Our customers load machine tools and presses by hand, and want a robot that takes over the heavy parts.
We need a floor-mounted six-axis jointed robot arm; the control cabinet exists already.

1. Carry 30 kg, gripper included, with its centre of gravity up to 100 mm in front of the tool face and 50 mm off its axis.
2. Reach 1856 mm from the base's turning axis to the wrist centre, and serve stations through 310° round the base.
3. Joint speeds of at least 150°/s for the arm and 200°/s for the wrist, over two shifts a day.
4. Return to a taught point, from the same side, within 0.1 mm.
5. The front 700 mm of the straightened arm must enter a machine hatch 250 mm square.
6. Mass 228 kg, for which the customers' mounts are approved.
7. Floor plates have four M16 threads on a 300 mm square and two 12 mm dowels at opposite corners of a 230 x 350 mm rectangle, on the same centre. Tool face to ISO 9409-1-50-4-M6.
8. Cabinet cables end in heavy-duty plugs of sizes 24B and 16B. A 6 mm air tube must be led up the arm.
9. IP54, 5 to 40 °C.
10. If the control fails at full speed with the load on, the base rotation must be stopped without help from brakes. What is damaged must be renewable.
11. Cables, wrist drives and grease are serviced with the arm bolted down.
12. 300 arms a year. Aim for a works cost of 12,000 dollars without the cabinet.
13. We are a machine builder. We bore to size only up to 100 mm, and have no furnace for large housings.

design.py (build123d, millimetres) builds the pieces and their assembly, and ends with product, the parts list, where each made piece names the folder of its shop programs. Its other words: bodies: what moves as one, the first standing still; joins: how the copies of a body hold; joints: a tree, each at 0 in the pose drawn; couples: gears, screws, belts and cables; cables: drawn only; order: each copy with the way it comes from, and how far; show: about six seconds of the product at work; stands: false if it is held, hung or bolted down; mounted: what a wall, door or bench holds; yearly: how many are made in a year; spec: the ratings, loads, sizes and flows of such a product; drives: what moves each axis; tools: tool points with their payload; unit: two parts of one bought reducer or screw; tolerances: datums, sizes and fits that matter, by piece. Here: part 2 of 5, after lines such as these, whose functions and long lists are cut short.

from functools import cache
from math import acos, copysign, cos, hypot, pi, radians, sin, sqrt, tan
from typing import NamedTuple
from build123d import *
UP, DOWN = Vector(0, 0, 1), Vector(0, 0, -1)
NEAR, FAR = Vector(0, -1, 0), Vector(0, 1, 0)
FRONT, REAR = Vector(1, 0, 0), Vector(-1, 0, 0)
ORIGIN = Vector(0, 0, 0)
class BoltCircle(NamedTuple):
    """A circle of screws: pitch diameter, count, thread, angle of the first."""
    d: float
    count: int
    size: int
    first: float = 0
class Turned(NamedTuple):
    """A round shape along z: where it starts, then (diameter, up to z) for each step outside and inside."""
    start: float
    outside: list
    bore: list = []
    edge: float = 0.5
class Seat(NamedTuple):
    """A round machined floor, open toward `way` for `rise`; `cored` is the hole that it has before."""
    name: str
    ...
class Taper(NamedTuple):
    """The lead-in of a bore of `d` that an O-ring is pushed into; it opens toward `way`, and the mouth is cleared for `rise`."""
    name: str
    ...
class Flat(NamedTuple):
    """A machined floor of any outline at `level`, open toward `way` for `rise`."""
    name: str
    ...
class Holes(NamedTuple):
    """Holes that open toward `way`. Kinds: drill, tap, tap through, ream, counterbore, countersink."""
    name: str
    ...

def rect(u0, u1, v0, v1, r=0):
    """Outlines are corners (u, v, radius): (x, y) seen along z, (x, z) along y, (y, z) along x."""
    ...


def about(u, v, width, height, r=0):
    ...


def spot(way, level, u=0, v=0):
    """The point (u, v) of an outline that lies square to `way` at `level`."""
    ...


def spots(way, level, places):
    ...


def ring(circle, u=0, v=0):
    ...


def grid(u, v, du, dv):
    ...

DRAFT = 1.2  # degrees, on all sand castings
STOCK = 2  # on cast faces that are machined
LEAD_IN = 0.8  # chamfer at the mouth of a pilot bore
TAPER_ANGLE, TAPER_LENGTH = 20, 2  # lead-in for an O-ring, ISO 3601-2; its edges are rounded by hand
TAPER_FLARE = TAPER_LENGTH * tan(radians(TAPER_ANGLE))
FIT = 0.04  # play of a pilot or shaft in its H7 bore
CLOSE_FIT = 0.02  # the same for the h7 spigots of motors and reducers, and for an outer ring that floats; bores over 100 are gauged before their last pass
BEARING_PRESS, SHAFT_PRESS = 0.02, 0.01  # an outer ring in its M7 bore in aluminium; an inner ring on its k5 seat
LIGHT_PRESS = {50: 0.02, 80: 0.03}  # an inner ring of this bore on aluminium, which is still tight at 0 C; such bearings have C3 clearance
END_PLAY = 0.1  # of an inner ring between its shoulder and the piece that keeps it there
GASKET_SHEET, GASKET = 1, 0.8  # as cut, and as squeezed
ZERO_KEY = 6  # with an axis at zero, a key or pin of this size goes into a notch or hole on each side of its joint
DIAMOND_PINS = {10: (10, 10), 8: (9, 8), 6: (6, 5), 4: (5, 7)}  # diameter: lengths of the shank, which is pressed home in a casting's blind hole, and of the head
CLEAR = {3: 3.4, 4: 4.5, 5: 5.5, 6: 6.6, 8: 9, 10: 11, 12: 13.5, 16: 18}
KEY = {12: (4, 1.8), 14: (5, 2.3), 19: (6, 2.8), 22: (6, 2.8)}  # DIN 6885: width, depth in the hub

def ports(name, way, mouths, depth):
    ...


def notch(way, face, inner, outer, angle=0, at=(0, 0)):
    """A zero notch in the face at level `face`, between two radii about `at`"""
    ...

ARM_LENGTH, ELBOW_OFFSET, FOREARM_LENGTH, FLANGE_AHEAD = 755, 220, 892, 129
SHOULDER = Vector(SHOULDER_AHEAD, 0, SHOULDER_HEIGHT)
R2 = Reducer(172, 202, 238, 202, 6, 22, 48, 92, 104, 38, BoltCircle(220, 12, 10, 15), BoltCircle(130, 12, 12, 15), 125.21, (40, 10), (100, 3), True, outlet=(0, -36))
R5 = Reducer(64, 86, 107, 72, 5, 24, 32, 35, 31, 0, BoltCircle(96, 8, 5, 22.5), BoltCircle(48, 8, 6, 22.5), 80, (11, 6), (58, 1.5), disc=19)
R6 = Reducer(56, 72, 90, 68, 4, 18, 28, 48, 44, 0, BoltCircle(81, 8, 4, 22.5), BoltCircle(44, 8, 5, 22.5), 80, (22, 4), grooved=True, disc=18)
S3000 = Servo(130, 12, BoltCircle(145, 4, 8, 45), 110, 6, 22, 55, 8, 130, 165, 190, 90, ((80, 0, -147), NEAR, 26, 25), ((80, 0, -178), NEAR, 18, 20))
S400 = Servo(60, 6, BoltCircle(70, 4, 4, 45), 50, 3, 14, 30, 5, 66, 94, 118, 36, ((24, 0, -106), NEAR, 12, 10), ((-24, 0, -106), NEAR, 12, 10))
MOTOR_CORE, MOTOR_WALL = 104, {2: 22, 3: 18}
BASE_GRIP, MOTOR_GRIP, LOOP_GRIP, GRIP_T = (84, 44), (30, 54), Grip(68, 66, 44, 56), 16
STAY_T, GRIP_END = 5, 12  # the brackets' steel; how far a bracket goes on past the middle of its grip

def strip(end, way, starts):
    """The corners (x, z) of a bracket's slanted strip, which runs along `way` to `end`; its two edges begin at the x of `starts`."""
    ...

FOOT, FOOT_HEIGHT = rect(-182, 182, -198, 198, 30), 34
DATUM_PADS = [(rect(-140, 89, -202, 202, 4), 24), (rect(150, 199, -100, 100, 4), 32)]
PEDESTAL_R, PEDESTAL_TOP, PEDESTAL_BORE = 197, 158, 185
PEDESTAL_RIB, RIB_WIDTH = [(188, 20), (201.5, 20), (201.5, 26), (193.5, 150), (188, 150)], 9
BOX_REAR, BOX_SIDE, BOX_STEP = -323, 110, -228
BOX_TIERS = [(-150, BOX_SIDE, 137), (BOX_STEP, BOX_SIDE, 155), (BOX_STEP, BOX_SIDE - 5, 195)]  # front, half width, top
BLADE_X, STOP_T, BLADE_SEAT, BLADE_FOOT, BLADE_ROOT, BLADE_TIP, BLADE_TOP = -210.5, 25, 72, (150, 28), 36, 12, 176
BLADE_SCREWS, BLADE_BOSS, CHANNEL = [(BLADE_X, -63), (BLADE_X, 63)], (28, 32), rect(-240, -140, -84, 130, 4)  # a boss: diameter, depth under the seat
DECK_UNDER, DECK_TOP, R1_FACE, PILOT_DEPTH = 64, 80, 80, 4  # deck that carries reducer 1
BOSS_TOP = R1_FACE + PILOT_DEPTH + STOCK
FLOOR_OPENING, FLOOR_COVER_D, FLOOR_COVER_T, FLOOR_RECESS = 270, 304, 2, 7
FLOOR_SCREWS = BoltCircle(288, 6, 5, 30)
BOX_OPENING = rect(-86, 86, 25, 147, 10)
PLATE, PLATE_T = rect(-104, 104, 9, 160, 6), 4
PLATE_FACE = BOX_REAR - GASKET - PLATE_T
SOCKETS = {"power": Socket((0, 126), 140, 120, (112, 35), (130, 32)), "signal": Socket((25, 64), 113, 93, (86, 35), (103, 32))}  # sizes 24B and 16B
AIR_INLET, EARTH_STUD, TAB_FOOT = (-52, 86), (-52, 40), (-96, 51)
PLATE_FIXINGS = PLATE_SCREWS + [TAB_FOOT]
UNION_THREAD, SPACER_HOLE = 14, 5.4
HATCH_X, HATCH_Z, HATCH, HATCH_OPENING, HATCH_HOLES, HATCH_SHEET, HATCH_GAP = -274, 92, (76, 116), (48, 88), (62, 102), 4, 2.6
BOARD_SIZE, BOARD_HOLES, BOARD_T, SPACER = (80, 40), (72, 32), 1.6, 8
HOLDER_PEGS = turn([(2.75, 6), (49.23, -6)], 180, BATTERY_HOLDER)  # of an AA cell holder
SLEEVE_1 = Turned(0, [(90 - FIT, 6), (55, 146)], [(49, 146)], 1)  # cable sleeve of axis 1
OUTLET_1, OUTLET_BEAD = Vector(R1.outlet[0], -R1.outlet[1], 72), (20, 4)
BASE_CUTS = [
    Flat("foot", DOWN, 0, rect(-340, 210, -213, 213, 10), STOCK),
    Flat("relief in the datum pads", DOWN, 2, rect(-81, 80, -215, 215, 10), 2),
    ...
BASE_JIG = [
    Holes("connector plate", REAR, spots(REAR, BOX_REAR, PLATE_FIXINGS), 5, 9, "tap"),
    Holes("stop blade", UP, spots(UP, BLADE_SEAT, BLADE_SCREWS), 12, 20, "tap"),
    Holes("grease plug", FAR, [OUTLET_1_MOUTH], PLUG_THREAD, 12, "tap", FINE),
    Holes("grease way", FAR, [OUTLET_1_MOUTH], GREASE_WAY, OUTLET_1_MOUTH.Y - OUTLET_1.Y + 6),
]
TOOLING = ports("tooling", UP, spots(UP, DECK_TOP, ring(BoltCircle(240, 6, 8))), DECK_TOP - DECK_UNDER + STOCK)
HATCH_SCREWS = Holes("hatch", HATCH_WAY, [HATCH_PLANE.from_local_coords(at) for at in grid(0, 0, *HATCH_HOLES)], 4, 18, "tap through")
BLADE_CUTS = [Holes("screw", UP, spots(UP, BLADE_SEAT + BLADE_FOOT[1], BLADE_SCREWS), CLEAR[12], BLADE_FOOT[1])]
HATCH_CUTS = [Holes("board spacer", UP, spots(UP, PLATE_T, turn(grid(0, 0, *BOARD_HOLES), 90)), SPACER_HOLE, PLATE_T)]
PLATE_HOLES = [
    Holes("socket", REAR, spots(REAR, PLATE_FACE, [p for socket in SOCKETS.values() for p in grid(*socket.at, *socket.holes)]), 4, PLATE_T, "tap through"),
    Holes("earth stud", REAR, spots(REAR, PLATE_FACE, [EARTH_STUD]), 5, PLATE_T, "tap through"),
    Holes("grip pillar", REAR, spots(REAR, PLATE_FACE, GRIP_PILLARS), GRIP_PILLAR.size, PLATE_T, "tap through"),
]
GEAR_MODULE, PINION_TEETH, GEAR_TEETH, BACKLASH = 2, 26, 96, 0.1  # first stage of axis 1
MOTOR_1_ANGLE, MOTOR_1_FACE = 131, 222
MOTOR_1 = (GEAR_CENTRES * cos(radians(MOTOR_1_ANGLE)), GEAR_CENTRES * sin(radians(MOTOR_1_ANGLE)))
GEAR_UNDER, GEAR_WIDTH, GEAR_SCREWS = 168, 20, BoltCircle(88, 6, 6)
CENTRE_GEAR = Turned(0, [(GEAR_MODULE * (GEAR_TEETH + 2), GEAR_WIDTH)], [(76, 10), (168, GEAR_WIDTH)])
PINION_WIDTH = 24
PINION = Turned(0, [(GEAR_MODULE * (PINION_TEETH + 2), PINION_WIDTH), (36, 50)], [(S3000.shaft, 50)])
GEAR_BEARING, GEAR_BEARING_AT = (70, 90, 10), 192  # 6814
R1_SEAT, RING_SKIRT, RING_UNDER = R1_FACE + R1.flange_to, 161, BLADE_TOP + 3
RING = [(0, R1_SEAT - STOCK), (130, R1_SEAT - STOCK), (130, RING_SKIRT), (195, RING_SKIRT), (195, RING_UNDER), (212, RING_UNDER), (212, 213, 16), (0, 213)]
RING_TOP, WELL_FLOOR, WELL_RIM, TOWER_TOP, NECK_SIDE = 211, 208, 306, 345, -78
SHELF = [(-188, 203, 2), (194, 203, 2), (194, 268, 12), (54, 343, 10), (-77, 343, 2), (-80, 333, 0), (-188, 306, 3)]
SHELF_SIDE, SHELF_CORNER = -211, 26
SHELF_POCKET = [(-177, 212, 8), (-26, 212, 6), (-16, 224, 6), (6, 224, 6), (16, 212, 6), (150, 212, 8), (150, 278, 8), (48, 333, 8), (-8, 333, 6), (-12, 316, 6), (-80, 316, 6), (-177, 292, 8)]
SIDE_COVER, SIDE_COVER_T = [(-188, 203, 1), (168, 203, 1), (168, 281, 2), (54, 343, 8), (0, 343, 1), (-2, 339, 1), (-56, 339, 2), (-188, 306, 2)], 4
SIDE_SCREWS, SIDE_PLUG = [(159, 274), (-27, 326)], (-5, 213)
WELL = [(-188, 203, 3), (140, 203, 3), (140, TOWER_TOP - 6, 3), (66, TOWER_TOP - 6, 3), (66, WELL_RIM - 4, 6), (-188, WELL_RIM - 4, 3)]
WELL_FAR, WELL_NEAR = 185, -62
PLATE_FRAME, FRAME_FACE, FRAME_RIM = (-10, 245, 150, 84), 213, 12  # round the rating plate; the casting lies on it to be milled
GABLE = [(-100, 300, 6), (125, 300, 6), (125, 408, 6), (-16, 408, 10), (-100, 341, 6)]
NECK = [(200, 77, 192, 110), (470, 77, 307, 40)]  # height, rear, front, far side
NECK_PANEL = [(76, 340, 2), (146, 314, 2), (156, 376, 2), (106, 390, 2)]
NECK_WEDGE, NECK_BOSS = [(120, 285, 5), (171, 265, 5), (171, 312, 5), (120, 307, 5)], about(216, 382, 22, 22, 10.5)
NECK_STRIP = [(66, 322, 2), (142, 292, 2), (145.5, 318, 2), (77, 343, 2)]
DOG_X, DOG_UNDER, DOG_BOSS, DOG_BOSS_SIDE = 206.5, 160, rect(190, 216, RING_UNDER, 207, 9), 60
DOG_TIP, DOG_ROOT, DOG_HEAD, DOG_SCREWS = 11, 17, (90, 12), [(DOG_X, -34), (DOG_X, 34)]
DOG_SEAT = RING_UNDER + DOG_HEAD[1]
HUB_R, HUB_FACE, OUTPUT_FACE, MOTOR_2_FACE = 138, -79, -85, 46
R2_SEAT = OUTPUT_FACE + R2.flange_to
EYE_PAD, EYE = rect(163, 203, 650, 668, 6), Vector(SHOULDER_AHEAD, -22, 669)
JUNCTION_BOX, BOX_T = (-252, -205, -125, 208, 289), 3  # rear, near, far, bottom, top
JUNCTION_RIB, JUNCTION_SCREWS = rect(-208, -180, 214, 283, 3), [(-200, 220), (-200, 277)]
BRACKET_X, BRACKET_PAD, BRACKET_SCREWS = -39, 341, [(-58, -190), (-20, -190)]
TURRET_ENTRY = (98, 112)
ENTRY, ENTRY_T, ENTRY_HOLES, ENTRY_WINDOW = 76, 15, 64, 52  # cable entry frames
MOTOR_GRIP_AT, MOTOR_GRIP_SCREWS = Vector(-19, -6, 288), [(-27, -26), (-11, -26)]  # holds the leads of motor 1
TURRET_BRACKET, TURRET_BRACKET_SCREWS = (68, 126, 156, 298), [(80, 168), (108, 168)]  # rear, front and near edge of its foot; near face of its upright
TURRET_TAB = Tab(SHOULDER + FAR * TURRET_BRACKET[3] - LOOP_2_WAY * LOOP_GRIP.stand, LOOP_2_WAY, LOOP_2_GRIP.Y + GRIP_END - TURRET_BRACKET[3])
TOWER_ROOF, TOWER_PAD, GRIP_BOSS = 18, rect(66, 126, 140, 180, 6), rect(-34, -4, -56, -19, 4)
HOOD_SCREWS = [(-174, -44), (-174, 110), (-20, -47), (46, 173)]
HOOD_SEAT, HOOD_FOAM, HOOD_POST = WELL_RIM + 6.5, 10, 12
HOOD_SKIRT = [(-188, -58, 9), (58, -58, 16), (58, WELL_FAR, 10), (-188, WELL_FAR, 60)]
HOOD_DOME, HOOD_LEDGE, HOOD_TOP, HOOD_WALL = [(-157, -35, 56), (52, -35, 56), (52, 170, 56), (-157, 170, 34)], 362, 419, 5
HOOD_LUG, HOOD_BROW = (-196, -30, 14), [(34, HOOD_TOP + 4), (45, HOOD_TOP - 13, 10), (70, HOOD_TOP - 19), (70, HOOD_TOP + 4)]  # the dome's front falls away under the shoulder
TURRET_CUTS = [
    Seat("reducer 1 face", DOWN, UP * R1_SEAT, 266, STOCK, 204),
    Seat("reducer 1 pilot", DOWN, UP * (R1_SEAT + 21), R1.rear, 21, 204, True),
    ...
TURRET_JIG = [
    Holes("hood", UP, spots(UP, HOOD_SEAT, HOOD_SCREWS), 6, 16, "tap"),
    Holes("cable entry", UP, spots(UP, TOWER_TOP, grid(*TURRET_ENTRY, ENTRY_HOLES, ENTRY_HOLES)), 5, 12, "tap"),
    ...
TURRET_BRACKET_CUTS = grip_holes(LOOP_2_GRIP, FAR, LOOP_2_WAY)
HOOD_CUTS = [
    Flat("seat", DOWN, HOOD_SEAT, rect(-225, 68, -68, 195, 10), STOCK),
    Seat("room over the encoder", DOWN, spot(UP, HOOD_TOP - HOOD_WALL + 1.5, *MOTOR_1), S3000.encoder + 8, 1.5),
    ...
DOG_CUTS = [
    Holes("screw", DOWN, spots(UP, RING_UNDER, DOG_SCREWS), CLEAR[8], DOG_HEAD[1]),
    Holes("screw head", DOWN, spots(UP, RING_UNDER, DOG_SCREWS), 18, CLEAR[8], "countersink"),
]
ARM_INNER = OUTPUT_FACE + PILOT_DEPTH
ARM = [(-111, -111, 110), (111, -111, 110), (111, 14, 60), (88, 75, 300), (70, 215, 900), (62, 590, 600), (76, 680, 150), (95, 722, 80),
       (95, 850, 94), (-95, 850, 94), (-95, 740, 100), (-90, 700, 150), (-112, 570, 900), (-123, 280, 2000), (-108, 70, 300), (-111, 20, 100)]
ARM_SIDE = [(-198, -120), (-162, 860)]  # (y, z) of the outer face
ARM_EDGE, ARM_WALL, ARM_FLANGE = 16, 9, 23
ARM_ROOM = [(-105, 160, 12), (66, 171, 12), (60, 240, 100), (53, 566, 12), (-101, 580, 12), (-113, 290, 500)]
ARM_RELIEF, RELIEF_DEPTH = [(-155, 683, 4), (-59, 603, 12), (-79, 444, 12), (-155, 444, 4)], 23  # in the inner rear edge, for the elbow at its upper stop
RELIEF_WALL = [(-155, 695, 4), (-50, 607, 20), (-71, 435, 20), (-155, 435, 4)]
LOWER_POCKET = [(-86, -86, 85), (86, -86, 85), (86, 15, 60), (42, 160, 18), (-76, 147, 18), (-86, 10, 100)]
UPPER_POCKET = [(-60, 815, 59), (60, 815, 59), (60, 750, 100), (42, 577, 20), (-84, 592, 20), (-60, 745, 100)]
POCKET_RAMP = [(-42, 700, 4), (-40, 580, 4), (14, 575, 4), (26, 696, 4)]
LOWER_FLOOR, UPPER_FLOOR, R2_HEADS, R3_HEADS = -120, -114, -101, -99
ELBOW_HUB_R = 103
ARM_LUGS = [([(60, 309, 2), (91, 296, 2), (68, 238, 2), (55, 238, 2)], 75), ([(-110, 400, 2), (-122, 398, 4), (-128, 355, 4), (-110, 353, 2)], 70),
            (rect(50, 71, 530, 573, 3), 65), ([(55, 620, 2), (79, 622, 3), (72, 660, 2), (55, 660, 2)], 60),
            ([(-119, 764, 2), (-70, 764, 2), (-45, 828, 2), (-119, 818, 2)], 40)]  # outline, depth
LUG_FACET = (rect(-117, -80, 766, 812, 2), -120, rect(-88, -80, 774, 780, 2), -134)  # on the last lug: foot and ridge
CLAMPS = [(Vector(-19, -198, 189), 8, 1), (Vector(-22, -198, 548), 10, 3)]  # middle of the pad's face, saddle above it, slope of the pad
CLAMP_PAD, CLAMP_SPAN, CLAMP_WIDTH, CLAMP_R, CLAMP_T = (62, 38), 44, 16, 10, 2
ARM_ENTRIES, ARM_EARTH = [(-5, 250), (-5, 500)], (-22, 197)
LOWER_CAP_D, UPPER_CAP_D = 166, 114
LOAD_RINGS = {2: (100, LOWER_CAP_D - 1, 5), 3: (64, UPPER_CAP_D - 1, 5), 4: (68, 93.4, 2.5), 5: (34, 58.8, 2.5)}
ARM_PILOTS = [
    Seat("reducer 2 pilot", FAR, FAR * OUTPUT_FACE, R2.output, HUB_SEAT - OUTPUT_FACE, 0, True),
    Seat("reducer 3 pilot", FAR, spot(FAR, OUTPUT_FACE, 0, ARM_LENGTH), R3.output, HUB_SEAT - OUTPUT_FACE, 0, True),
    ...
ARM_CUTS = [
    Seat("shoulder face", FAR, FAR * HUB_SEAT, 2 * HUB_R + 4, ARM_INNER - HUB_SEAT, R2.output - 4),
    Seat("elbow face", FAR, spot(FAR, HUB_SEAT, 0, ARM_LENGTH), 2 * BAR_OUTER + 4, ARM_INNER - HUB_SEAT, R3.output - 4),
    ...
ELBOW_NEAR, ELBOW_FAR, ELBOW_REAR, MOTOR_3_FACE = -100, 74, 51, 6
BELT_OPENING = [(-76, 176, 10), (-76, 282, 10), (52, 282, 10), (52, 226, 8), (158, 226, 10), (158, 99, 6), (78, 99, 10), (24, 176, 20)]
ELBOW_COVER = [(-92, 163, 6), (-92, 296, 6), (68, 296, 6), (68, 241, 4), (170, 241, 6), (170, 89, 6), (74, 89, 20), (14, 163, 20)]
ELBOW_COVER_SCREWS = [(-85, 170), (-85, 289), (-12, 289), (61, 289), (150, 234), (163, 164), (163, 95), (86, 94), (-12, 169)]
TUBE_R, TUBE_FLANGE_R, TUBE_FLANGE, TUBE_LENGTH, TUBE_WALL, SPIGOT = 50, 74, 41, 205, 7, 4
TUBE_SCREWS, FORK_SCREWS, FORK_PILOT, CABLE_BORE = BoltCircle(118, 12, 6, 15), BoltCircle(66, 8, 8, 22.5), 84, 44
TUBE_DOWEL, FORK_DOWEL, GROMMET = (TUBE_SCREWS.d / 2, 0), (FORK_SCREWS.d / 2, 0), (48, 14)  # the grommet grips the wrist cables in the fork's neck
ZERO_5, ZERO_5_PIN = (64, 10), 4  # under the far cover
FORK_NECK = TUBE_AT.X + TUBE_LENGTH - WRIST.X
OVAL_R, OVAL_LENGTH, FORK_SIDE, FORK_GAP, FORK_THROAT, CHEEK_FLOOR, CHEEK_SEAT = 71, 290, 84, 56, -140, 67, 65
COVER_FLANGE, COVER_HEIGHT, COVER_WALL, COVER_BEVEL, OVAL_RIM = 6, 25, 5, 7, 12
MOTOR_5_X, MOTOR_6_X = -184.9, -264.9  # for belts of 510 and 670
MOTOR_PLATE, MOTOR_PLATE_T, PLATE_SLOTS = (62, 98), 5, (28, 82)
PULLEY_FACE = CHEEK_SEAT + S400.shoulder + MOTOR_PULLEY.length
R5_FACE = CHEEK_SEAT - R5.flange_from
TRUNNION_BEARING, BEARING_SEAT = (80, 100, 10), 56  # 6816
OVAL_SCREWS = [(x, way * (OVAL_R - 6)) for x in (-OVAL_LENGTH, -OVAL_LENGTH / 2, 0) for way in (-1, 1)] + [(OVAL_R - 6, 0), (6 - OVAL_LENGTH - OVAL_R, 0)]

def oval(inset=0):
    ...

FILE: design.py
FORK_CUTS = [
    *[cut for way, motor in ((FAR, MOTOR_5_X), (NEAR, MOTOR_6_X)) for cut in (
        Flat("cover face", way, way.Y * FORK_SIDE, oval(-6), STOCK),
        Flat("motor plate face", way, way.Y * CHEEK_SEAT, about(motor, 0, MOTOR_PLATE[0] + 8, MOTOR_PLATE[1] + 4, 9.5), STOCK),
        Holes("motor plate", way, spots(way, way.Y * CHEEK_SEAT, grid(motor, 0, *PLATE_SLOTS)), 5, 9, "tap through"),
        Holes("cover", way, spots(way, way.Y * FORK_SIDE, OVAL_SCREWS), 4, 8, "tap"))],
    Seat("reducer 5 face", FAR, FAR * CHEEK_SEAT, R5.flange + 2, STOCK, 80),
    Seat("reducer 5 pilot", FAR, FAR * (FORK_GAP - 1), R5.front, CHEEK_SEAT - FORK_GAP + 1, 80, True),
    Holes("case 5", FAR, spots(FAR, CHEEK_SEAT, ring(R5.case_screws)), 5, CHEEK_SEAT - FORK_GAP, "tap through"),
    Holes("zero pin", FAR, [spot(FAR, FORK_SIDE, *ZERO_5)], ZERO_5_PIN, FORK_SIDE - FORK_GAP + 1, "ream"),
    Seat("trunnion bearing", NEAR, NEAR * (FORK_GAP - 1), TRUNNION_BEARING[1], CHEEK_FLOOR - FORK_GAP + 1, 80, True),  # right through: the outer ring floats, the inner is held both ways
    Seat("neck face", REAR, FRONT * FORK_NECK, 2 * TUBE_R + 8, STOCK, CABLE_BORE),
    Seat("tube pilot", REAR, FRONT * (FORK_NECK + SPIGOT), FORK_PILOT, SPIGOT, CABLE_BORE, True),
    Holes("tube", REAR, spots(REAR, FORK_NECK + SPIGOT, ring(FORK_SCREWS)), 8, 15, "tap"),
    Holes("tube dowel", REAR, [spot(REAR, FORK_NECK + SPIGOT, *FORK_DOWEL)], 6, DIAMOND_PINS[6][0], "ream"),
    Seat("grommet", REAR, FRONT * (FORK_NECK + SPIGOT + GROMMET[1]), *GROMMET, CABLE_BORE, True),
]
COVER_CUTS = [
    Flat("gasket face", DOWN, 0, oval(-6), STOCK),
    Holes("screw", UP, spots(UP, COVER_FLANGE, OVAL_SCREWS), CLEAR[4], COVER_FLANGE),
    Holes("screw head", UP, spots(UP, COVER_FLANGE, OVAL_SCREWS), 9, 4.5, "countersink"),
]
MOTOR_PLATE_HOLES = [Holes("motor", UP, spots(UP, MOTOR_PLATE_T, ring(S400.screws)), 4, MOTOR_PLATE_T, "tap through")]

# ---------------------------------------------------------------- wrist head, about the wrist centre

HEAD_R, HEAD_FRONT, HEAD_SIDE, BARREL_R, HEAD_FLOOR = 52.5, 90, 44, 48, 31
HEAD_LUG, HEAD_LUG_TOP, HEAD_FLAT = rect(62, 78, -7, 7, 3), 59, 49
NOSE_D, NOSE_TO, R6_FACE = 94, 116, 104
R6_SEAT = R6_FACE - R6.flange_to
MITRE_MODULE, MITRE_TEETH, MITRE_FACE, MITRE_BACK, MITRE_FRONT, MITRE_BORE = 2, 20, 9, 37, 17, 12
MITRE_WASHER, PULLEY_SHIM, MITRE_SHIM = (5.3, 15, 2), (14.1, 20, 1), (12.1, 18, 0.5)  # bore, diameter, thickness; the mitre shims are picked for 0.1 of backlash
# The bearing behind the mitre gear is pressed in and takes its thrust; the outer ring of the other slides in an H7 bore, clear of its shoulder
SHAFT_BEARING, SHAFT_FLOAT = (15, 32, 9), 0.2  # 6002 with C3 clearance
# The mitre gears run in a closed room, half full of semi-fluid gear grease NLGI 00, with a plug to fill it and one to vent it
SHAFT_SEAL, SHAFT_SEAL_AT, TRUNNION_GROOVE, TRUNNION_CORD = (20, 28, 6), 56, (57.5, 39.5, 2), 1.5  # the groove: diameter, start, width
HEAD_PORTS = [ports(name, way, [FAR * 8 + way * (BARREL_R - 1)], 20) for name, way in (("fill", UP), ("vent", DOWN))]
TRUNNION_SCREWS, TRUNNION_NECK, TRUNNION_COLLAR = BoltCircle(70, 6, 4, 30), 79.6, 86
TRUNNION = Turned(MITRE_BACK, [(60 - FIT, HEAD_SIDE), (TRUNNION_NECK, BEARING_SEAT), (TRUNNION_BEARING[0] + LIGHT_PRESS[TRUNNION_BEARING[0]], BEARING_SEAT + TRUNNION_BEARING[2]), (TRUNNION_COLLAR, 70), (44, 77)],
                  [(SHAFT_BEARING[1] - BEARING_PRESS, 46), (SHAFT_SEAL[1], SHAFT_SEAL_AT), (25, 68 - SHAFT_FLOAT), (SHAFT_BEARING[1] + CLOSE_FIT, 77)])
# A spacer stands between the head and the inner ring of the trunnion's bearing, and keeps it against the collar
TRUNNION_SPACER = Turned(HEAD_SIDE, [(TRUNNION_COLLAR, BEARING_SEAT - END_PLAY)], [(TRUNNION_NECK + 0.1, BEARING_SEAT - END_PLAY)], 0.3)
JOURNAL = SHAFT_BEARING[0] + SHAFT_PRESS
BEVEL_SHAFT = Turned(MITRE_FRONT + 1, [(MITRE_BORE - 0.02, MITRE_BACK + 0.5), (JOURNAL, 46), (SHAFT_SEAL[0], 68), (JOURNAL, 76.5), (14 - 0.02, PULLEY_FACE - 1)], edge=0.4)
SHAFT_KEYS = [(MITRE_BORE, 27.5, 14), (14, 86, 14)]  # shaft, middle, length
NOSE = Turned(R6_FACE - R6.flange_from, [(NOSE_D, NOSE_TO)], [(R6.front + 0.2, 101), (66, NOSE_TO - 7), (70, NOSE_TO)])
FLANGE_SEAL = (56, 70, 7)
# The tool face follows ISO 9409-1-50-4-M6
FLANGE = Turned(R6_FACE, [(56, NOSE_TO + 1), (75, FLANGE_AHEAD - 6), (63 - 0.02, FLANGE_AHEAD)], [(30, R6_FACE + 3), (20, FLANGE_AHEAD - 6), (31.5, FLANGE_AHEAD)])
TOOL_SCREWS = BoltCircle(50, 4, 6, 45)

HEAD_CUTS = [
    *[Seat("flat", way, way * HEAD_FLAT, 2 * OVAL_R + 6, 5, 90) for way in (FAR, NEAR)],
    Holes("zero pin", FAR, [spot(FAR, HEAD_FLAT, *ZERO_5)], ZERO_5_PIN, 5, "ream"),
    Seat("reducer 5 side", FAR, FAR * HEAD_SIDE, 100, 10),
    Seat("reducer 5 pilot", FAR, FAR * R5_FACE, R5.output, HEAD_SIDE - R5_FACE, 0, True),
    Holes("output 5", FAR, spots(FAR, R5_FACE, ring(R5.output_screws)), CLEAR[6], R5_FACE - HEAD_FLOOR + STOCK),
    Holes("output 5 dowel", FAR, [spot(FAR, R5_FACE, R5.dowel[0], 0)], R5.dowel[1], 6, "ream"),
    Seat("trunnion side", NEAR, NEAR * HEAD_SIDE, 100, 10, 54),
    Seat("bevel room", NEAR, FAR * HEAD_FLOOR, 59.4, HEAD_FLOOR + HEAD_SIDE),
    Seat("trunnion pilot", NEAR, NEAR * (MITRE_BACK - 1), 60, HEAD_SIDE - MITRE_BACK + 1, 59, True),
    Holes("trunnion", NEAR, spots(NEAR, -HEAD_SIDE, ring(TRUNNION_SCREWS)), 4, 11, "tap"),
    Seat("front face", FRONT, FRONT * HEAD_FRONT, 2 * HEAD_R + 6, STOCK, 56),
    Seat("reducer 6 face", FRONT, FRONT * R6_SEAT, NOSE_D + 0.2, HEAD_FRONT - R6_SEAT, 56),
    Seat("reducer 6 pilot", FRONT, FRONT * (R6_FACE - R6.case_to - 1), R6.rear, R6.case_to - R6.flange_to + 1, 56, True),
    Holes("case 6", FRONT, spots(FRONT, R6_SEAT, ring(R6.case_screws)), 4, 10, "tap"),
]
TRUNNION_CUTS = [Holes("screw", UP, spots(UP, 70, ring(TRUNNION_SCREWS)), CLEAR[4], 70 - HEAD_SIDE)]
BEVEL_SHAFT_ENDS = [Holes("gear screw", DOWN, [UP * BEVEL_SHAFT.start], 5, 11, "tap"), Holes("pulley screw", UP, [UP * (PULLEY_FACE - 1)], 5, 11, "tap")]
BEVEL_SHAFT_CUTS = [Flat("keyseat", FRONT, d / 2 - KEY[d][0] + KEY[d][1] - 0.2, about(0, z, KEY[d][0], length + 0.2, KEY[d][0] / 2 - 0.05), KEY[d][0]) for d, z, length in SHAFT_KEYS]
NOSE_CUTS = [
    Holes("screw", UP, spots(UP, NOSE_TO, ring(R6.case_screws)), CLEAR[4], NOSE_TO - NOSE.start),
    Holes("screw head", UP, spots(UP, NOSE_TO, ring(R6.case_screws)), 7.5, 8, "counterbore"),
    notch(UP, NOSE_TO, 38, NOSE_D / 2 + 4),
]
FLANGE_CUTS = [
    Holes("screw", UP, spots(UP, FLANGE_AHEAD, ring(R6.output_screws)), CLEAR[5], FLANGE_AHEAD - R6_FACE),
    Holes("screw head", UP, spots(UP, FLANGE_AHEAD, ring(R6.output_screws)), 9.5, 9, "counterbore"),
    Holes("tool", UP, spots(UP, FLANGE_AHEAD, ring(TOOL_SCREWS)), 6, 8, "tap"),
    Holes("tool dowel", UP, [Vector(0, TOOL_SCREWS.d / 2, FLANGE_AHEAD)], 6, 7, "ream"),
    Holes("output 6 dowel", UP, [Vector(R6.dowel[0], 0, FLANGE_AHEAD)], R6.dowel[1], FLANGE_AHEAD - R6_FACE + 1, "ream"),
    notch(UP, FLANGE_AHEAD - 6.5, 33.5, 43)._replace(rise=ZERO_KEY + 0.5),
]

# ---------------------------------------------------------------- small fittings

BRACKET_WIDTH, BRACKET_T, BRACKET_END, BRACKET_TOP, BRACKET_LEG, BRACKET_EYE = 74, 3, -262, 393, 320, (32, 368)
BRACKET_LEGS, BRACKET_FOOT, BRACKET_CORNER = (-254, -218), -178, 4
POST_AT = Vector(-27, -238, BRACKET_PAD)
POST_BODY, POST_STEM, POST_THREAD = (32, 38), (13, 60), 8  # diameter, length
TAB_T = 4
BOX_FRONTS = (-191, -210)  # of three sides, and of the far side
KNOCK_OUT, SOCKET_SCREWS = (-225, 249, 40, 24), [(-225, 227), (-225, 270)]  # middle, width, height
TAB, TAB_TOE, TAB_EYE = (24, 47, 28), 8, (33, 10)  # width, length, foot; past the screw; height and size of the eye

# Gaskets: outline, the way it faces, level, thickness, holes, windows
FLOOR_GASKET = (about(0, 0, FLOOR_COVER_D, FLOOR_COVER_D, FLOOR_COVER_D / 2 - 1), DOWN, FLOOR_RECESS, GASKET_SHEET, [(ring(FLOOR_SCREWS), CLEAR[5])],
                [about(0, 0, FLOOR_OPENING, FLOOR_OPENING, FLOOR_OPENING / 2 - 1)])
PLATE_GASKET = (PLATE, REAR, BOX_REAR, GASKET_SHEET, [(PLATE_FIXINGS, CLEAR[5])], [BOX_OPENING])
HATCH_GASKET = (about(0, 0, *HATCH, 6), UP, 0, HATCH_SHEET, [(grid(0, 0, *HATCH_HOLES), CLEAR[4])], [about(0, 0, *HATCH_OPENING, 4)])
HOOD_GASKET = (HOOD_SKIRT, UP, WELL_RIM, HOOD_FOAM, [(HOOD_SCREWS, HOOD_POST + 1)], [[(-162, -34, 8), (34, -34, 8), (34, 162, 8), (-162, 162, 20)]])
ELBOW_GASKET = (ELBOW_COVER, REAR, ELBOW_REAR, GASKET_SHEET, [(ELBOW_COVER_SCREWS, CLEAR[4])], [BELT_OPENING])
OVAL_GASKET = (oval(), UP, 0, GASKET_SHEET, [(OVAL_SCREWS, CLEAR[4])], [oval(OVAL_RIM)])

# ================================================================ modelling helpers


def facing(point, way, across=None):
    return Plane(point, across or (FAR if way.X else FRONT), way)


def on(point, way, across=None):
    """Places a piece with its z along `way`."""
    return facing(point, way, across).location


def seen(outline, way):
    """An outline in the coordinates of the plane that faces `way`."""
    flip = -1 if way in (DOWN, FAR, REAR) else 1
    return [(u, flip * v, *r) for u, v, *r in outline]


def profile(outline):
    with BuildSketch() as sketch:
        Polygon(*[corner[:2] for corner in outline], align=None)
        for u, v, *r in outline:
            if r and r[0]:
                fillet(sketch.vertices().sort_by_distance((u, v, 0))[0], r[0])
    return sketch.sketch.face()


def prism(outline, way, level, depth, edge=0):
    """An outline at `level`, extruded toward `way`; `edge` rounds both ends."""
    with BuildPart() as part:
        extrude(profile(seen(outline, way)), depth, UP)
        if edge:
            fillet(part.faces().filter_by(Plane.XY).edges(), edge)
    return part.part.moved(on(spot(way, level), way))


def drafted(outline, way, level, depth, edge=0, true_at=None):
    """The same with draft. The outline is true at the far end, or `true_at` from the start; `edge` rounds the far end."""
    with BuildPart() as part:
        extrude(profile(seen(outline, way)), depth, UP)
        draft(part.faces().filter_by(Plane.XY, reverse=True), Plane.XY.offset(depth if true_at is None else true_at), DRAFT)
        if edge:
            fillet(part.faces().sort_by(Axis.Z)[-1].edges(), edge)
    return part.part.moved(on(spot(way, level), way))


def revolved(outline, way=UP, at=ORIGIN):
    """Corners (radius, along `way`, rounding) turned about the line through `at`."""
    with BuildPart() as part:
        revolve(Plane.XZ * profile(outline), Axis.Z)
    return part.part.moved(on(at, way))


def rod(at, way, d, length):
    return Solid.make_cylinder(d / 2, length, facing(at, way))


def contour(shape):
    """Corners (radius, z) of a turned shape, along the outside and back along the bore, outer corners chamfered."""
    def side(steps):
        starts = [shape.start] + [z for _, z in steps[:-1]]
        return [p for (d, z), z0 in zip(steps, starts) for p in ((d / 2, z0), (d / 2, z))]
    corners, points = side(shape.outside) + side(shape.bore or [(0, shape.outside[-1][1])])[::-1], []
    for a, b, c in zip(corners[-1:] + corners, corners, corners[1:] + corners[:1]):
        back, on_ = Vector(a) - Vector(b), Vector(c) - Vector(b)
        size = min(shape.edge, back.length / 2.5, on_.length / 2.5)
        if b[0] and on_.cross(back).Z > 0 and size >= 0.2:
            points += [tuple(Vector(b) + leg.normalized() * size)[:2] for leg in (back, on_)]
        elif b[0] or a[0] or c[0]:
            points.append(b)
    return points


def turned(shape):
    return revolved(contour(shape))


def tap_drill(holes):
    return round(holes.d - holes.pitch + 0.001, 1)


def drilled_depth(holes):
    """How far the drill's full diameter goes."""
    return holes.depth + {"tap": 3 * holes.pitch, "ream": 2}.get(holes.kind, 0)


def removal(cut):
    """The solids that a machined feature takes away."""
    if isinstance(cut, Flat):
        return [prism(cut.outline, cut.way, cut.level, cut.rise)]
    if isinstance(cut, Seat):
        r, lead = cut.d / 2, LEAD_IN * cut.fit
        mouth = [(r, cut.rise - lead), (r + lead, cut.rise)] if lead else [(r, cut.rise)]
        return [revolved([(0, 0), (r, 0), *mouth, (0, cut.rise)], cut.way, cut.floor)]
    if isinstance(cut, Taper):
        r, start = cut.d / 2 + TAPER_FLARE, -TAPER_LENGTH
        return [revolved([(0, start), (cut.d / 2, start), (r, 0), (r, cut.rise), (0, cut.rise)], cut.way, cut.mouth)]
    r, deep = cut.d / 2, drilled_depth(cut)
    core = {"tap": tap_drill(cut) / 2, "ream": r - 0.1}.get(cut.kind, r)
    if cut.kind == "countersink":
        section = [(0, -r), (r, 0), (0, 0)]
    elif core < r:
        section = [(0, -deep), (core, -deep), (core, -cut.depth), (r, -cut.depth), (r, 0), (0, 0)]
    else:
        section = [(0, -deep), (r, -deep), (r, 0), (0, 0)]
    hole = revolved(section)
    return [hole.moved(on(mouth, cut.way)) for mouth in cut.mouths]


def machine(part, cuts):
    """Cuts machined features, one after the other, from the part that is being built."""
    shape = part.part
    for cut in cuts:
        shape = shape.cut(*removal(cut))
    add(shape, mode=Mode.REPLACE)


def named(cuts, name):
    return next(cut for cut in cuts if cut.name == name)


def keyway(d, z0, z1):
    return prism(rect(0, d / 2 + KEY[d][1], -KEY[d][0] / 2, KEY[d][0] / 2), UP, z0, z1 - z0)


def bent(path, thickness, radius):
    """The section of a bent sheet: `path` is one face, the metal lies to its left, bends have `radius` inside."""
    points = [Vector(p) for p in path]
    ways = [(b - a).normalized() for a, b in zip(points, points[1:])]
    lefts = [UP.cross(way) for way in ways]
    face, back = [(*path[0], 0)], [(*tuple(points[0] + lefts[0] * thickness)[:2], 0)]
    for k, point in enumerate(points[1:-1]):
        inward = ways[k].cross(ways[k + 1]).Z > 0
        face.append((point.X, point.Y, radius + thickness * inward))
        back.append((*tuple(point + (lefts[k] + lefts[k + 1]) * thickness)[:2], radius + thickness * (not inward)))
    return face + [(*path[-1], 0), (*tuple(points[-1] + lefts[-1] * thickness)[:2], 0)] + back[::-1]


def sheet(outline, way, level, thickness, holes=(), windows=()):
    """A flat cut piece; holes are (places, diameter)."""
    with BuildPart() as part:
        add(prism(outline, way, level, thickness))
        for window in windows:
            add(prism(window, way, level, thickness), mode=Mode.SUBTRACT)
        for places, d in holes:
            add([rod(at, way, d, thickness) for at in spots(way, level, places)], mode=Mode.SUBTRACT)
    return part.part


def half_tooth(teeth, module, r, backlash):
    """Half the angle of a 20 degree involute tooth at radius r."""
    pitch_r, pressure = module * teeth / 2, radians(20)
    angle = acos(min(pitch_r * cos(pressure) / r, 1))
    return (pi * module / 2 - backlash) / 2 / pitch_r + tan(pressure) - pressure - tan(angle) + angle

def tooth_gaps(teeth, width):
    """The gaps of a spur gear; the first lies on x."""
    pitch_r = GEAR_MODULE * teeth / 2
    root, tip = pitch_r - 1.25 * GEAR_MODULE, pitch_r + 1.1 * GEAR_MODULE
    radii = [root + 0.7 + (tip - root - 0.7) * k / 4 for k in range(5)]
    flank = [(r * cos(a), r * sin(a)) for r in radii for a in [pi / teeth - half_tooth(teeth, GEAR_MODULE, r, BACKLASH)]]
    foot = (root, flank[0][1] - 0.38)
    with BuildPart() as gap:
        with BuildSketch():
            with BuildLine():
                Spline(*flank)
                Polyline((root, 0), foot, flank[0])
                Line(flank[-1], (flank[-1][0], 0))
                mirror(about=Plane.XZ)
            make_face()
        extrude(amount=width)
    return [gap.part.rotate(Axis.Z, 360 * k / teeth) for k in range(teeth)]


# ================================================================ base


@cache
def base_skin():
    with BuildPart() as part:
        for k, (front, side, top) in enumerate(BOX_TIERS):
            add(drafted(rect(BOX_REAR - 1.5, front, 3 - side, side - 3, 4), UP, -STOCK, top + STOCK, 3))
            if not k:
                add(drafted(CHANNEL, DOWN, top, top - BLADE_SEAT - STOCK, 3), mode=Mode.SUBTRACT)
        height = PEDESTAL_TOP + STOCK
        add(revolved([(0, -STOCK), (PEDESTAL_R, -STOCK), (PEDESTAL_R - height * tan(radians(DRAFT)), PEDESTAL_TOP, 2), (0, PEDESTAL_TOP)]))
        add(drafted(FOOT, UP, -STOCK, FOOT_HEIGHT + STOCK, 3))
        for outline, top in DATUM_PADS:
            add(drafted(outline, UP, -STOCK, top + STOCK, 2))
        rib = prism(PEDESTAL_RIB, NEAR, 10, 20) & drafted(about(195, 0, 30, RIB_WIDTH, 1), UP, 20, PEDESTAL_RIB[-1][1] - 20)
        add([rib.rotate(Axis.Z, angle) for angle in (-90, 90)] + [rib.moved(Pos(X=-2))])
        blend = revolved([(190, FOOT_HEIGHT - 1), (PEDESTAL_R + 4.5, FOOT_HEIGHT - 1), (PEDESTAL_R - 2, FOOT_HEIGHT + 5.5), (190, FOOT_HEIGHT + 5.5)])
        add(blend & prism(rect(-178, 178, -194, 194), UP, 0, 50))
        # Well round reducer 1, with its boss and six ribs
        add(revolved([(0, BOSS_TOP), (100, BOSS_TOP), (102, DECK_TOP, 4), (PEDESTAL_BORE - 2, DECK_TOP, 5), (PEDESTAL_BORE, PEDESTAL_TOP), (0, PEDESTAL_TOP)]), mode=Mode.SUBTRACT)
        web = drafted(rect(134, PEDESTAL_BORE + 3, -4, 4, 3), UP, DECK_TOP - 1, 42, 2)
        add([web.rotate(Axis.Z, 30 + 60 * k) for k in range(6)])
        width, height = OUTLET_BEAD
        add(drafted(rect(OUTLET_1.X - width / 2, OUTLET_1.X + width / 2, 90, PEDESTAL_BORE + 3, 3), UP, DECK_TOP - 1, height + 1, 2))
    return part.part


@cache
def base_room():
    """Cable room under the deck and in the connector box"""
    with BuildPart() as part:
        add(prism(rect(BOX_REAR + 14, -140, -99, 99, 8), UP, 9, 50, 5))
        add(prism(rect(BOX_REAR + 14, BOX_STEP - 9, -99, 99, 8), UP, 30, 112, 5))
        add(prism(rect(BOX_REAR + 14, BOX_STEP - 9, -93, 93, 8), UP, 100, 86, 5))
        add(revolved([(0, -STOCK), (FLOOR_OPENING / 2, -STOCK), (FLOOR_OPENING / 2, 17), (PEDESTAL_BORE + 1, 17, 6), (PEDESTAL_BORE + 1, DECK_UNDER - STOCK, 6),
                      (35, DECK_UNDER - STOCK), (35, BOSS_TOP), (0, BOSS_TOP)]))
        add(prism(BOX_OPENING, REAR, BOX_REAR + 20, 28))
        add(prism(about(HATCH_X, HATCH_Z, *HATCH_OPENING, 4), NEAR, BOX_SIDE + 2, 22))
        add([rod(at, DOWN, *BLADE_BOSS) for at in spots(UP, BLADE_SEAT, BLADE_SCREWS)], mode=Mode.SUBTRACT)
    return part.part


def make_base():
    with BuildPart() as part:
        add(base_skin())
        add(base_room(), mode=Mode.SUBTRACT)
        machine(part, [TOOLING, HATCH_SCREWS] + BASE_CUTS + BASE_JIG)
    return part.part


def blade_blank():
    length, height = BLADE_FOOT
    half = [(length / 2, BLADE_SEAT, 0), (length / 2, BLADE_SEAT + height, 2), (BLADE_ROOT / 2, BLADE_SEAT + height, 6), (BLADE_TIP / 2, BLADE_TOP, 1)]
    return prism(half + [(-y, z, r) for y, z, r in half[::-1]], FRONT, BLADE_X - STOP_T / 2, STOP_T)


def make_stop_blade():
    with BuildPart() as part:
        add(blade_blank())
        machine(part, BLADE_CUTS)
    return part.part


def hatch_blank():
    return sheet(about(0, 0, *HATCH, 6), UP, 0, PLATE_T, [(grid(0, 0, *HATCH_HOLES), CLEAR[4])])


def make_battery_hatch():
    with BuildPart() as part:
        add(hatch_blank())
        machine(part, HATCH_CUTS)
    return part.part


def make_hatch_gasket():
    return sheet(*HATCH_GASKET)


def make_floor_cover():
    with BuildPart() as part:
        with BuildSketch():
            Circle(FLOOR_COVER_D / 2)
            with Locations(*ring(FLOOR_SCREWS)):
                Circle(CLEAR[5] / 2, mode=Mode.SUBTRACT)
        extrude(amount=FLOOR_COVER_T)
    return part.part


def make_floor_gasket():
    return sheet(*FLOOR_GASKET)


def plate_blank():
    return sheet(PLATE, FRONT, PLATE_FACE, PLATE_T, [(PLATE_FIXINGS, CLEAR[5]), ([AIR_INLET], UNION_THREAD + 0.5)], [about(*socket.at, *socket.cutout, 3) for socket in SOCKETS.values()])


def make_connector_plate():
    with BuildPart() as part:
        add(plate_blank())
        machine(part, PLATE_HOLES)
    return part.part


def make_plate_gasket():
    return sheet(*PLATE_GASKET)


def make_tie_tab():
    """Takes the ties that hold the cabinet's cables; the screw is on z."""
    width, length, foot = TAB
    with BuildPart() as part:
        add(prism(bent([(TAB_TOE - foot, length), (TAB_TOE - foot, 0), (TAB_TOE, 0)], TAB_T, TAB_T), NEAR, width / 2, width))
        add(rod(ORIGIN, UP, CLEAR[5], TAB_T), mode=Mode.SUBTRACT)
        add(prism(about(0, TAB_EYE[0], TAB_EYE[1], TAB_EYE[1], 0.5), FRONT, -foot, 20), mode=Mode.SUBTRACT)
    return part.part


def make_battery_board():
    return sheet(about(0, 0, *BOARD_SIZE, 2), UP, 0, BOARD_T, [(grid(0, 0, *BOARD_HOLES), 3.2), (HOLDER_PEGS, 2.6)])


def make_base_sleeve():
    return turned(SLEEVE_1)


# ================================================================ turret


def neck(inset=0):
    """The leaning column under the shoulder; its sections are widest on the parting."""
    with BuildPart() as part:
        for z, rear, front, far in NECK:
            rear, front, near, far = rear + inset, front - inset, NECK_SIDE + 2 + inset, far - inset
            with BuildSketch(Plane.XY.offset(z)):
                with BuildLine():
                    Polyline((front + near, near), (rear + 3, near), (rear, 0), (rear + 3, far), (front - 40, far))
                    RadiusArc((front, 0), (front + near, near), -near)
                    Spline((front - 40, far), (front, 0), tangents=[(1, 0), (0, -1)])
                make_face()
        loft(ruled=True)
    return part.part


def hub(radius, near, far, round_off, at):
    """A joint's barrel along y, drafted both ways from y = 0."""
    slope = tan(radians(DRAFT))
    return revolved([(0, near), (radius + near * slope, near), (radius, 0), (radius - far * slope, far, round_off), (0, far)], FAR, at)


@cache
def turret_skin():
    with BuildPart() as part:
        add(revolved(RING))
        fall = 230 * tan(radians(DRAFT))
        add(prism([(-230, RING_TOP - fall), (0, RING_TOP), (230, RING_TOP - fall), (230, 230), (-230, 230)], FRONT, -230, 460), mode=Mode.SUBTRACT)
        add(rod(spot(UP, 140, *MOTOR_1), UP, 86, 30))
        for way in (NEAR, FAR):
            add(drafted(DOG_BOSS, way, 0, DOG_BOSS_SIDE, 5))
        # Side shelf with its pocket; the front corner is rounded in plan
        side = SHELF_SIDE - STOCK
        plan = [(-230, 10), (-230, side), (193.5, side, SHELF_CORNER + 2), (199, 10)]
        add(drafted(SHELF, NEAR, 0, -side) & prism(plan, UP, 180, 200))
        add(drafted(JUNCTION_RIB, NEAR, 0, -JUNCTION_BOX[1] - BOX_T))
        add(drafted(NECK_WEDGE, NEAR, 0, 150, 4))
        # Motor well and cable tower on the far side
        plan = [(-192.5, -10), (144.5, -10), (139, WELL_FAR, 30), (-187, WELL_FAR, 60)]
        add(drafted(WELL, FAR, 0, WELL_FAR + 1) & prism(plan, UP, 180, 200))
        add(prism([(-188, 0), (68, 0), (68, WELL_FAR), (-184, WELL_FAR, 60)], UP, WELL_RIM - 10, 10))
        add([prism(pad, UP, TOWER_TOP - TOWER_ROOF, TOWER_ROOF) for pad in (about(*TURRET_ENTRY, ENTRY + 2, ENTRY + 2, 6), TOWER_PAD)])
        x, z, width, height = PLATE_FRAME
        add(drafted(about(x, z, width, height, FRAME_RIM), FAR, WELL_FAR - 4, FRAME_FACE - WELL_FAR + 4))
        add(drafted(about(x, z, width - 2 * FRAME_RIM, height - 2 * FRAME_RIM, 6), NEAR, FRAME_FACE, FRAME_FACE - WELL_FAR - 2, 2, 0), mode=Mode.SUBTRACT)
        add(drafted(GABLE, NEAR, 0, -NECK_SIDE - 0.5, 5))
        add(neck())
        add([drafted(NECK_PANEL, NEAR, -40, 39.5), drafted(NECK_STRIP, NEAR, -40, 44, 1.5), drafted(NECK_BOSS, NEAR, -40, 37, 1)])
        add(hub(HUB_R + 1, HUB_FACE - STOCK, MOTOR_2_FACE + STOCK, 30, SHOULDER))
        add([drafted(EYE_PAD, NEAR, 0, -2 * EYE.Y, 2), drafted(EYE_PAD, FAR, 0, 6, 2, -2 * EYE.Y)])
        add(hood_space(), mode=Mode.SUBTRACT)
        add([rod(at, UP, HOOD_POST, HOOD_SEAT + STOCK - WELL_RIM) for at in spots(UP, WELL_RIM, HOOD_SCREWS)])
        add(drafted(SHELF_POCKET, FAR, side, -side + NECK_SIDE + 6, 3, 0), mode=Mode.SUBTRACT)
    return part.part


def hood_space():
    return prism(rect(-260, 62, WELL_NEAR, 200, 4), UP, WELL_RIM, 115)


@cache
def turret_rooms():
    """Gear room of axis 1, motor well with the cable way and the hollow neck, and grease room of axis 2"""
    with BuildPart() as gears:
        boss = GEAR_BEARING_AT - 1 - STOCK
        add(revolved([(0, R1_SEAT - STOCK), (102, R1_SEAT - STOCK), (102, R1_SEAT + 17), (106, R1_SEAT + 21), (106, 196, 4), (54, 196, 3), (54, boss), (29, boss), (29, 218), (0, 218)]))
        add(revolved([(0, 150), (22, 150, 4), (22, 162), (33, 162, 3), (33, MOTOR_1_FACE + STOCK), (0, MOTOR_1_FACE + STOCK)], at=spot(UP, 0, *MOTOR_1)))
    with BuildPart() as underside:
        add(revolved([(130, RING_SKIRT), (130, 197, 6), (185, 197, 6), (185, RING_SKIRT)]))
        add(rod(spot(UP, 140, *MOTOR_1), UP, 86, 70), mode=Mode.SUBTRACT)
        add([prism(rect(120, 190, -5, 5), UP, 160, 40).rotate(Axis.Z, 60 * k + 41) for k in range(6)], mode=Mode.SUBTRACT)
    with BuildPart() as well:
        add(prism([(-177, -50, 10), (50, -50, 10), (50, 174, 10), (-175, 174, 50)], UP, WELL_FLOOR, WELL_RIM - WELL_FLOOR))
        add(prism([(0, 10, 8), (131, 10, 8), (128, 174, 20), (0, 174, 8)], UP, WELL_FLOOR, 89))
        add(prism(rect(73, 128, 40, 160, 8), UP, 280, TOWER_TOP - TOWER_ROOF - 280))
        add(prism(about(*TURRET_ENTRY, ENTRY_WINDOW - 4, ENTRY_WINDOW, 12), UP, 300, TOWER_TOP - 300))
        add((neck(10) & prism(rect(0, 400, -100, 200), UP, WELL_FLOOR + 4, 250)) - rod(SHOULDER + NEAR * 100, FAR, 2 * HUB_R - 6, 300))
        add(prism(about(*MOTOR_1, 134, 134, 12), UP, 200, MOTOR_1_FACE + STOCK - 200), mode=Mode.SUBTRACT)
        add(rod(UP * 200, UP, 96, 18), mode=Mode.SUBTRACT)
        add([rod(at, UP, 22, 36) for at in spots(UP, WELL_RIM - 36, HOOD_SCREWS)], mode=Mode.SUBTRACT)
        add(prism(GRIP_BOSS, DOWN, MOTOR_GRIP_AT.Z, 20), mode=Mode.SUBTRACT)
    inner, core = MOTOR_2_FACE - MOTOR_WALL[2], MOTOR_CORE / 2
    shoulder = revolved([(0, HUB_FACE - STOCK), (116, HUB_FACE - STOCK), (116, R2_SEAT - STOCK), (98, R2_SEAT - STOCK), (98, R2_SEAT + 17), (103, R2_SEAT + 20), (103, -4),
                         (122, -4, 5), (122, inner + 6, 12), (96, inner + 6), (92, inner), (core, inner), (core, MOTOR_2_FACE + STOCK), (0, MOTOR_2_FACE + STOCK)], FAR, SHOULDER)
    return gears.part, underside.part, well.part, shoulder


def make_turret():
    with BuildPart() as part:
        add(turret_skin())
        for room in turret_rooms():
            add(room, mode=Mode.SUBTRACT)
        machine(part, TURRET_CUTS + TURRET_JIG)
    return part.part


def dog_blank():
    half = [(DOG_TIP / 2, DOG_UNDER, 1), (DOG_ROOT / 2, RING_UNDER, 3), (DOG_HEAD[0] / 2, RING_UNDER, 0), (DOG_HEAD[0] / 2, DOG_SEAT, 0)]
    return prism(half + [(-y, z, r) for y, z, r in half[::-1]], FRONT, DOG_X - STOP_T / 2, STOP_T)


def make_stop_dog():
    with BuildPart() as part:
        add(dog_blank())
        machine(part, DOG_CUTS)
    return part.part


def bent_tab(tab):
    """The bend of a bracket's end and the leg that carries the grip."""
    section = bent([(-3 * STAY_T, 0), (0, 0), (0, tab.length)], STAY_T, STAY_T)
    return prism(section, UP, -LOOP_GRIP.width / 2, LOOP_GRIP.width).moved(on(tab.heel, tab.way.cross(FAR), tab.way))


def make_turret_bracket():
    (rear, front, near, face), above_bend = TURRET_BRACKET, TOWER_TOP + 3 * STAY_T
    with BuildPart() as part:
        add(prism(bent([(near, TOWER_TOP), (face + STAY_T, TOWER_TOP), (face + STAY_T, above_bend)], STAY_T, STAY_T), FRONT, rear, front - rear))
        add(prism([(rear, above_bend), (front, above_bend), *strip(TURRET_TAB.back(3 * STAY_T), TURRET_TAB.way, (front, rear))], FAR, face, STAY_T))
        add(bent_tab(TURRET_TAB))
        add([rod(at, UP, CLEAR[6], STAY_T) for at in spots(UP, TOWER_TOP, TURRET_BRACKET_SCREWS)], mode=Mode.SUBTRACT)
        machine(part, TURRET_BRACKET_CUTS)
    return part.part


@cache
def hood_casting():
    level = HOOD_SEAT - STOCK
    inset = lambda outline, by: [(u - by * (1 if u > -60 else -1), v - by * (1 if v > 60 else -1), r - by) for u, v, r in outline]
    (x, y, r), rear, brow = HOOD_LUG, HOOD_SKIRT[0][0], prism(HOOD_BROW, FAR, WELL_NEAR, WELL_FAR - WELL_NEAR)
    lug = [(rear, y + r, 6), (x - r, y + r, r - 1), (x - r, y - r, r - 1), (rear, y - r, 4)]
    with BuildPart() as part:
        add(drafted(HOOD_SKIRT + lug, UP, level, HOOD_LEDGE - level, 3, 0))
        add(drafted(HOOD_DOME, UP, HOOD_LEDGE - 1, HOOD_TOP - HOOD_LEDGE + 1, 7))
        add(brow, mode=Mode.SUBTRACT)
    with BuildPart() as room:
        add(drafted(inset(HOOD_SKIRT, HOOD_WALL + 1), UP, level, HOOD_LEDGE - HOOD_WALL - level, 0, 0))
        for x, y in HOOD_SCREWS:
            add(drafted(about(x + 5 * (1 if x > 0 else -1), y + 4 * (1 if y > 150 else -1), 26, 24, 9), DOWN, HOOD_LEDGE, HOOD_LEDGE - level), mode=Mode.SUBTRACT)
        add(drafted(inset(HOOD_DOME, HOOD_WALL), UP, HOOD_LEDGE - 8, HOOD_TOP - HOOD_WALL - HOOD_LEDGE + 8, 3))
        add(brow.moved(Pos(-HOOD_WALL, 0, -HOOD_WALL)), mode=Mode.SUBTRACT)
    return part.part, room.part


def make_motor_hood():
    skin, room = hood_casting()
    with BuildPart() as part:
        add(skin)
        add(room, mode=Mode.SUBTRACT)
        machine(part, HOOD_CUTS)
    return part.part


def make_hood_gasket():
    return sheet(*HOOD_GASKET)


SIDE_COVER_CUTS = [Holes("screw head", NEAR, spots(NEAR, SHELF_SIDE - SIDE_COVER_T, SIDE_SCREWS), 9, 4.5, "countersink")]


def make_side_cover():
    with BuildPart() as part:
        add(sheet(SIDE_COVER, NEAR, SHELF_SIDE, SIDE_COVER_T, [(SIDE_SCREWS, CLEAR[4]), ([SIDE_PLUG], CLEAR[10])]))
        machine(part, SIDE_COVER_CUTS)
    return part.part


def make_junction_box():
    """Room for the user's connectors, with two holes and a knock-out for a socket."""
    rear, near, far, bottom, top = JUNCTION_BOX
    bend, (front, short) = 2 * BOX_T, BOX_FRONTS
    with BuildPart() as part:
        add(prism(bent([(short, far), (rear, far), (rear, near), (front, near)], BOX_T, BOX_T), UP, bottom + bend, top - bottom - 2 * bend))
        add(prism(bent([(front, top), (rear, top), (rear, bottom), (front, bottom)], BOX_T, BOX_T), FAR, near + bend, far - near - 2 * bend))
        add([rod(at, FAR, CLEAR[4], BOX_T) for at in spots(FAR, near, JUNCTION_SCREWS + SOCKET_SCREWS)], mode=Mode.SUBTRACT)
        x, z, width, height = KNOCK_OUT
        add(sheet(about(x, z, width + 0.3, height + 0.3), FAR, near, 0.3, windows=[about(x, z, width - 0.3, height - 0.3)]), mode=Mode.SUBTRACT)
    return part.part


def make_hose_bracket():
    x0, x1, top, bend = BRACKET_X - BRACKET_WIDTH / 2, BRACKET_X + BRACKET_WIDTH / 2, BRACKET_PAD + BRACKET_T, 2 * BRACKET_T
    with BuildPart() as part:
        add(prism(bent([(x1, BRACKET_LEG), (x1, top), (x0, top), (x0, BRACKET_LEG)], BRACKET_T, BRACKET_T), FAR, BRACKET_LEGS[0], BRACKET_LEGS[1] - BRACKET_LEGS[0]))
        add(prism(bent([(BRACKET_END, BRACKET_TOP), (BRACKET_END, BRACKET_PAD), (BRACKET_FOOT, BRACKET_PAD)], BRACKET_T, BRACKET_T), FRONT, x0 + bend, BRACKET_WIDTH - 2 * bend))
        chamfer(part.edges().filter_by(Axis.Y).group_by(Axis.Z)[-1], BRACKET_CORNER)
        add(rod(Vector(BRACKET_X, BRACKET_END, BRACKET_EYE[1]), FAR, BRACKET_EYE[0], BRACKET_T), mode=Mode.SUBTRACT)
        add([rod(at, UP, CLEAR[6], BRACKET_T) for at in spots(UP, BRACKET_PAD, BRACKET_SCREWS)], mode=Mode.SUBTRACT)
        add(rod(POST_AT, UP, CLEAR[POST_THREAD], BRACKET_T), mode=Mode.SUBTRACT)
    return part.part


POST_HOLE = Holes("stud", DOWN, [ORIGIN], POST_THREAD, 14, "tap")


def post_outline(d, length):
    return [(d / 2 - 0.5, 0), (d / 2, 0.5), (d / 2, length, d / 2 - 2), (1, length), (0, length), (0, 0)]


def post(d, length):
    with BuildPart() as part:
        add(revolved(post_outline(d, length)))
        machine(part, [POST_HOLE])
    return part.part


def make_hose_knob():
    return post(*POST_BODY)


def make_hose_post():
    return post(*POST_STEM)


CENTRE_GEAR_CUTS = [Holes("screw", UP, spots(UP, 10, ring(GEAR_SCREWS)), CLEAR[6], 10)]


def make_centre_gear():
    with BuildPart() as part:
        add(turned(CENTRE_GEAR))
        add(tooth_gaps(GEAR_TEETH, GEAR_WIDTH), mode=Mode.SUBTRACT)
        machine(part, CENTRE_GEAR_CUTS)
    return part.part


def make_pinion():
    with BuildPart() as part:
        add(turned(PINION))
        add(tooth_gaps(PINION_TEETH, PINION_WIDTH), mode=Mode.SUBTRACT)
        add(keyway(S3000.shaft, 0, PINION.outside[-1][1]), mode=Mode.SUBTRACT)
    return part.part


# ================================================================ lower arm


def outside_arm(inset=0):
    """All that lies beyond the arm's sloping outer face."""
    (y0, z0), (y1, z1) = ARM_SIDE
    return prism([(y0 + inset, z0), (y1 + inset, z1), (-260, z1), (-260, z0)], FRONT, -200, 400)


@cache
def arm_skin():
    with BuildPart() as part:
        add(prism(ARM, NEAR, ARM_INNER, 125))
        draft(part.faces().sort_by(Axis.Y)[1:-1], Plane.XZ.offset(-ARM_INNER), DRAFT)
        add(outside_arm(), mode=Mode.SUBTRACT)
        fillet(part.faces().filter_by(GeomType.PLANE).sort_by(Axis.Y)[0].edges(), ARM_EDGE)
        add(revolved([(0, 0), (HUB_R, 0), (HUB_R - 0.6, ARM_FLANGE, 4), (0, ARM_FLANGE)], NEAR, FAR * ARM_INNER))
        add(revolved([(0, 0), (ELBOW_HUB_R + 1, 0), (ELBOW_HUB_R + 0.6, 16, 6), (78, 62), (0, 62)], NEAR, Vector(0, ARM_INNER, ARM_LENGTH)))
        for outline, depth in ARM_LUGS:
            add(drafted(outline, NEAR, ARM_INNER, depth, 1.5))
        loft([facing(FAR * level, NEAR) * profile(outline) for outline, level in (LUG_FACET[:2], LUG_FACET[2:])])
        for outline, floor in ((LOWER_POCKET, LOWER_FLOOR), (UPPER_POCKET, UPPER_FLOOR)):
            add(drafted(outline, FAR, -200, 200 + floor, 5, 0), mode=Mode.SUBTRACT)
        outer_face = part.faces().filter_by(GeomType.PLANE).sort_by(Axis.Y)[0]
        fillet([edge for rim in outer_face.inner_wires() for edge in rim.edges()], 5)
        add(drafted(POCKET_RAMP, NEAR, UPPER_FLOOR + 1, 4.5, 1.5))
        for d, heads, z in ((LOWER_CAP_D, R2_HEADS, 0), (UPPER_CAP_D, R3_HEADS, ARM_LENGTH)):
            add(revolved([(0, 0), (d / 2 - 4, 0, 3), (d / 2 - 3, 22), (0, 22)], NEAR, Vector(0, heads - STOCK, z)), mode=Mode.SUBTRACT)
        for at, _, slope in CLAMPS:
            width, height = CLAMP_PAD
            loft([facing(at + FAR * (12 + 5 * slope), NEAR) * profile(about(0, 0, width + 2 * slope, height + 2 * slope, 4)), facing(at, NEAR) * profile(about(0, 0, width - slope, height - slope, 3))])
    return part.part

@cache
def arm_room():
    """The hollow that the harness runs in, with a window for each cable entry"""
    with BuildPart() as part:
        add(prism(ARM_ROOM, NEAR, ARM_INNER - ARM_WALL - 1, 120))
        add(outside_arm(ARM_WALL), mode=Mode.SUBTRACT)
        fillet(part.faces().filter_by(lambda face: abs(face.normal_at().Y) > 0.9).edges(), 9)
        add(prism(RELIEF_WALL, NEAR, ARM_INNER, RELIEF_DEPTH + ARM_WALL), mode=Mode.SUBTRACT)
        for at in ARM_ENTRIES:
            add(prism(about(*at, ENTRY_WINDOW, ENTRY_WINDOW, 12), NEAR, ARM_INNER, 20))
    return part.part


def arm_relief():
    return prism(ARM_RELIEF, NEAR, ARM_INNER, RELIEF_DEPTH)


def make_lower_arm():
    with BuildPart() as part:
        add(arm_skin())
        add([arm_room(), arm_relief()], mode=Mode.SUBTRACT)
        machine(part, ARM_CUTS + ARM_PILOTS)
    return part.part


def load_ring(sizes, screws):
    bore, d, thickness = sizes
    with BuildPart() as part:
        with BuildSketch():
            Circle(d / 2)
            Circle(bore / 2, mode=Mode.SUBTRACT)
            with Locations(*ring(screws)):
                Circle(CLEAR[screws.size] / 2, mode=Mode.SUBTRACT)
        extrude(amount=thickness)
    return part.part


def make_shoulder_load_ring():
    return load_ring(LOAD_RINGS[2], R2.output_screws)
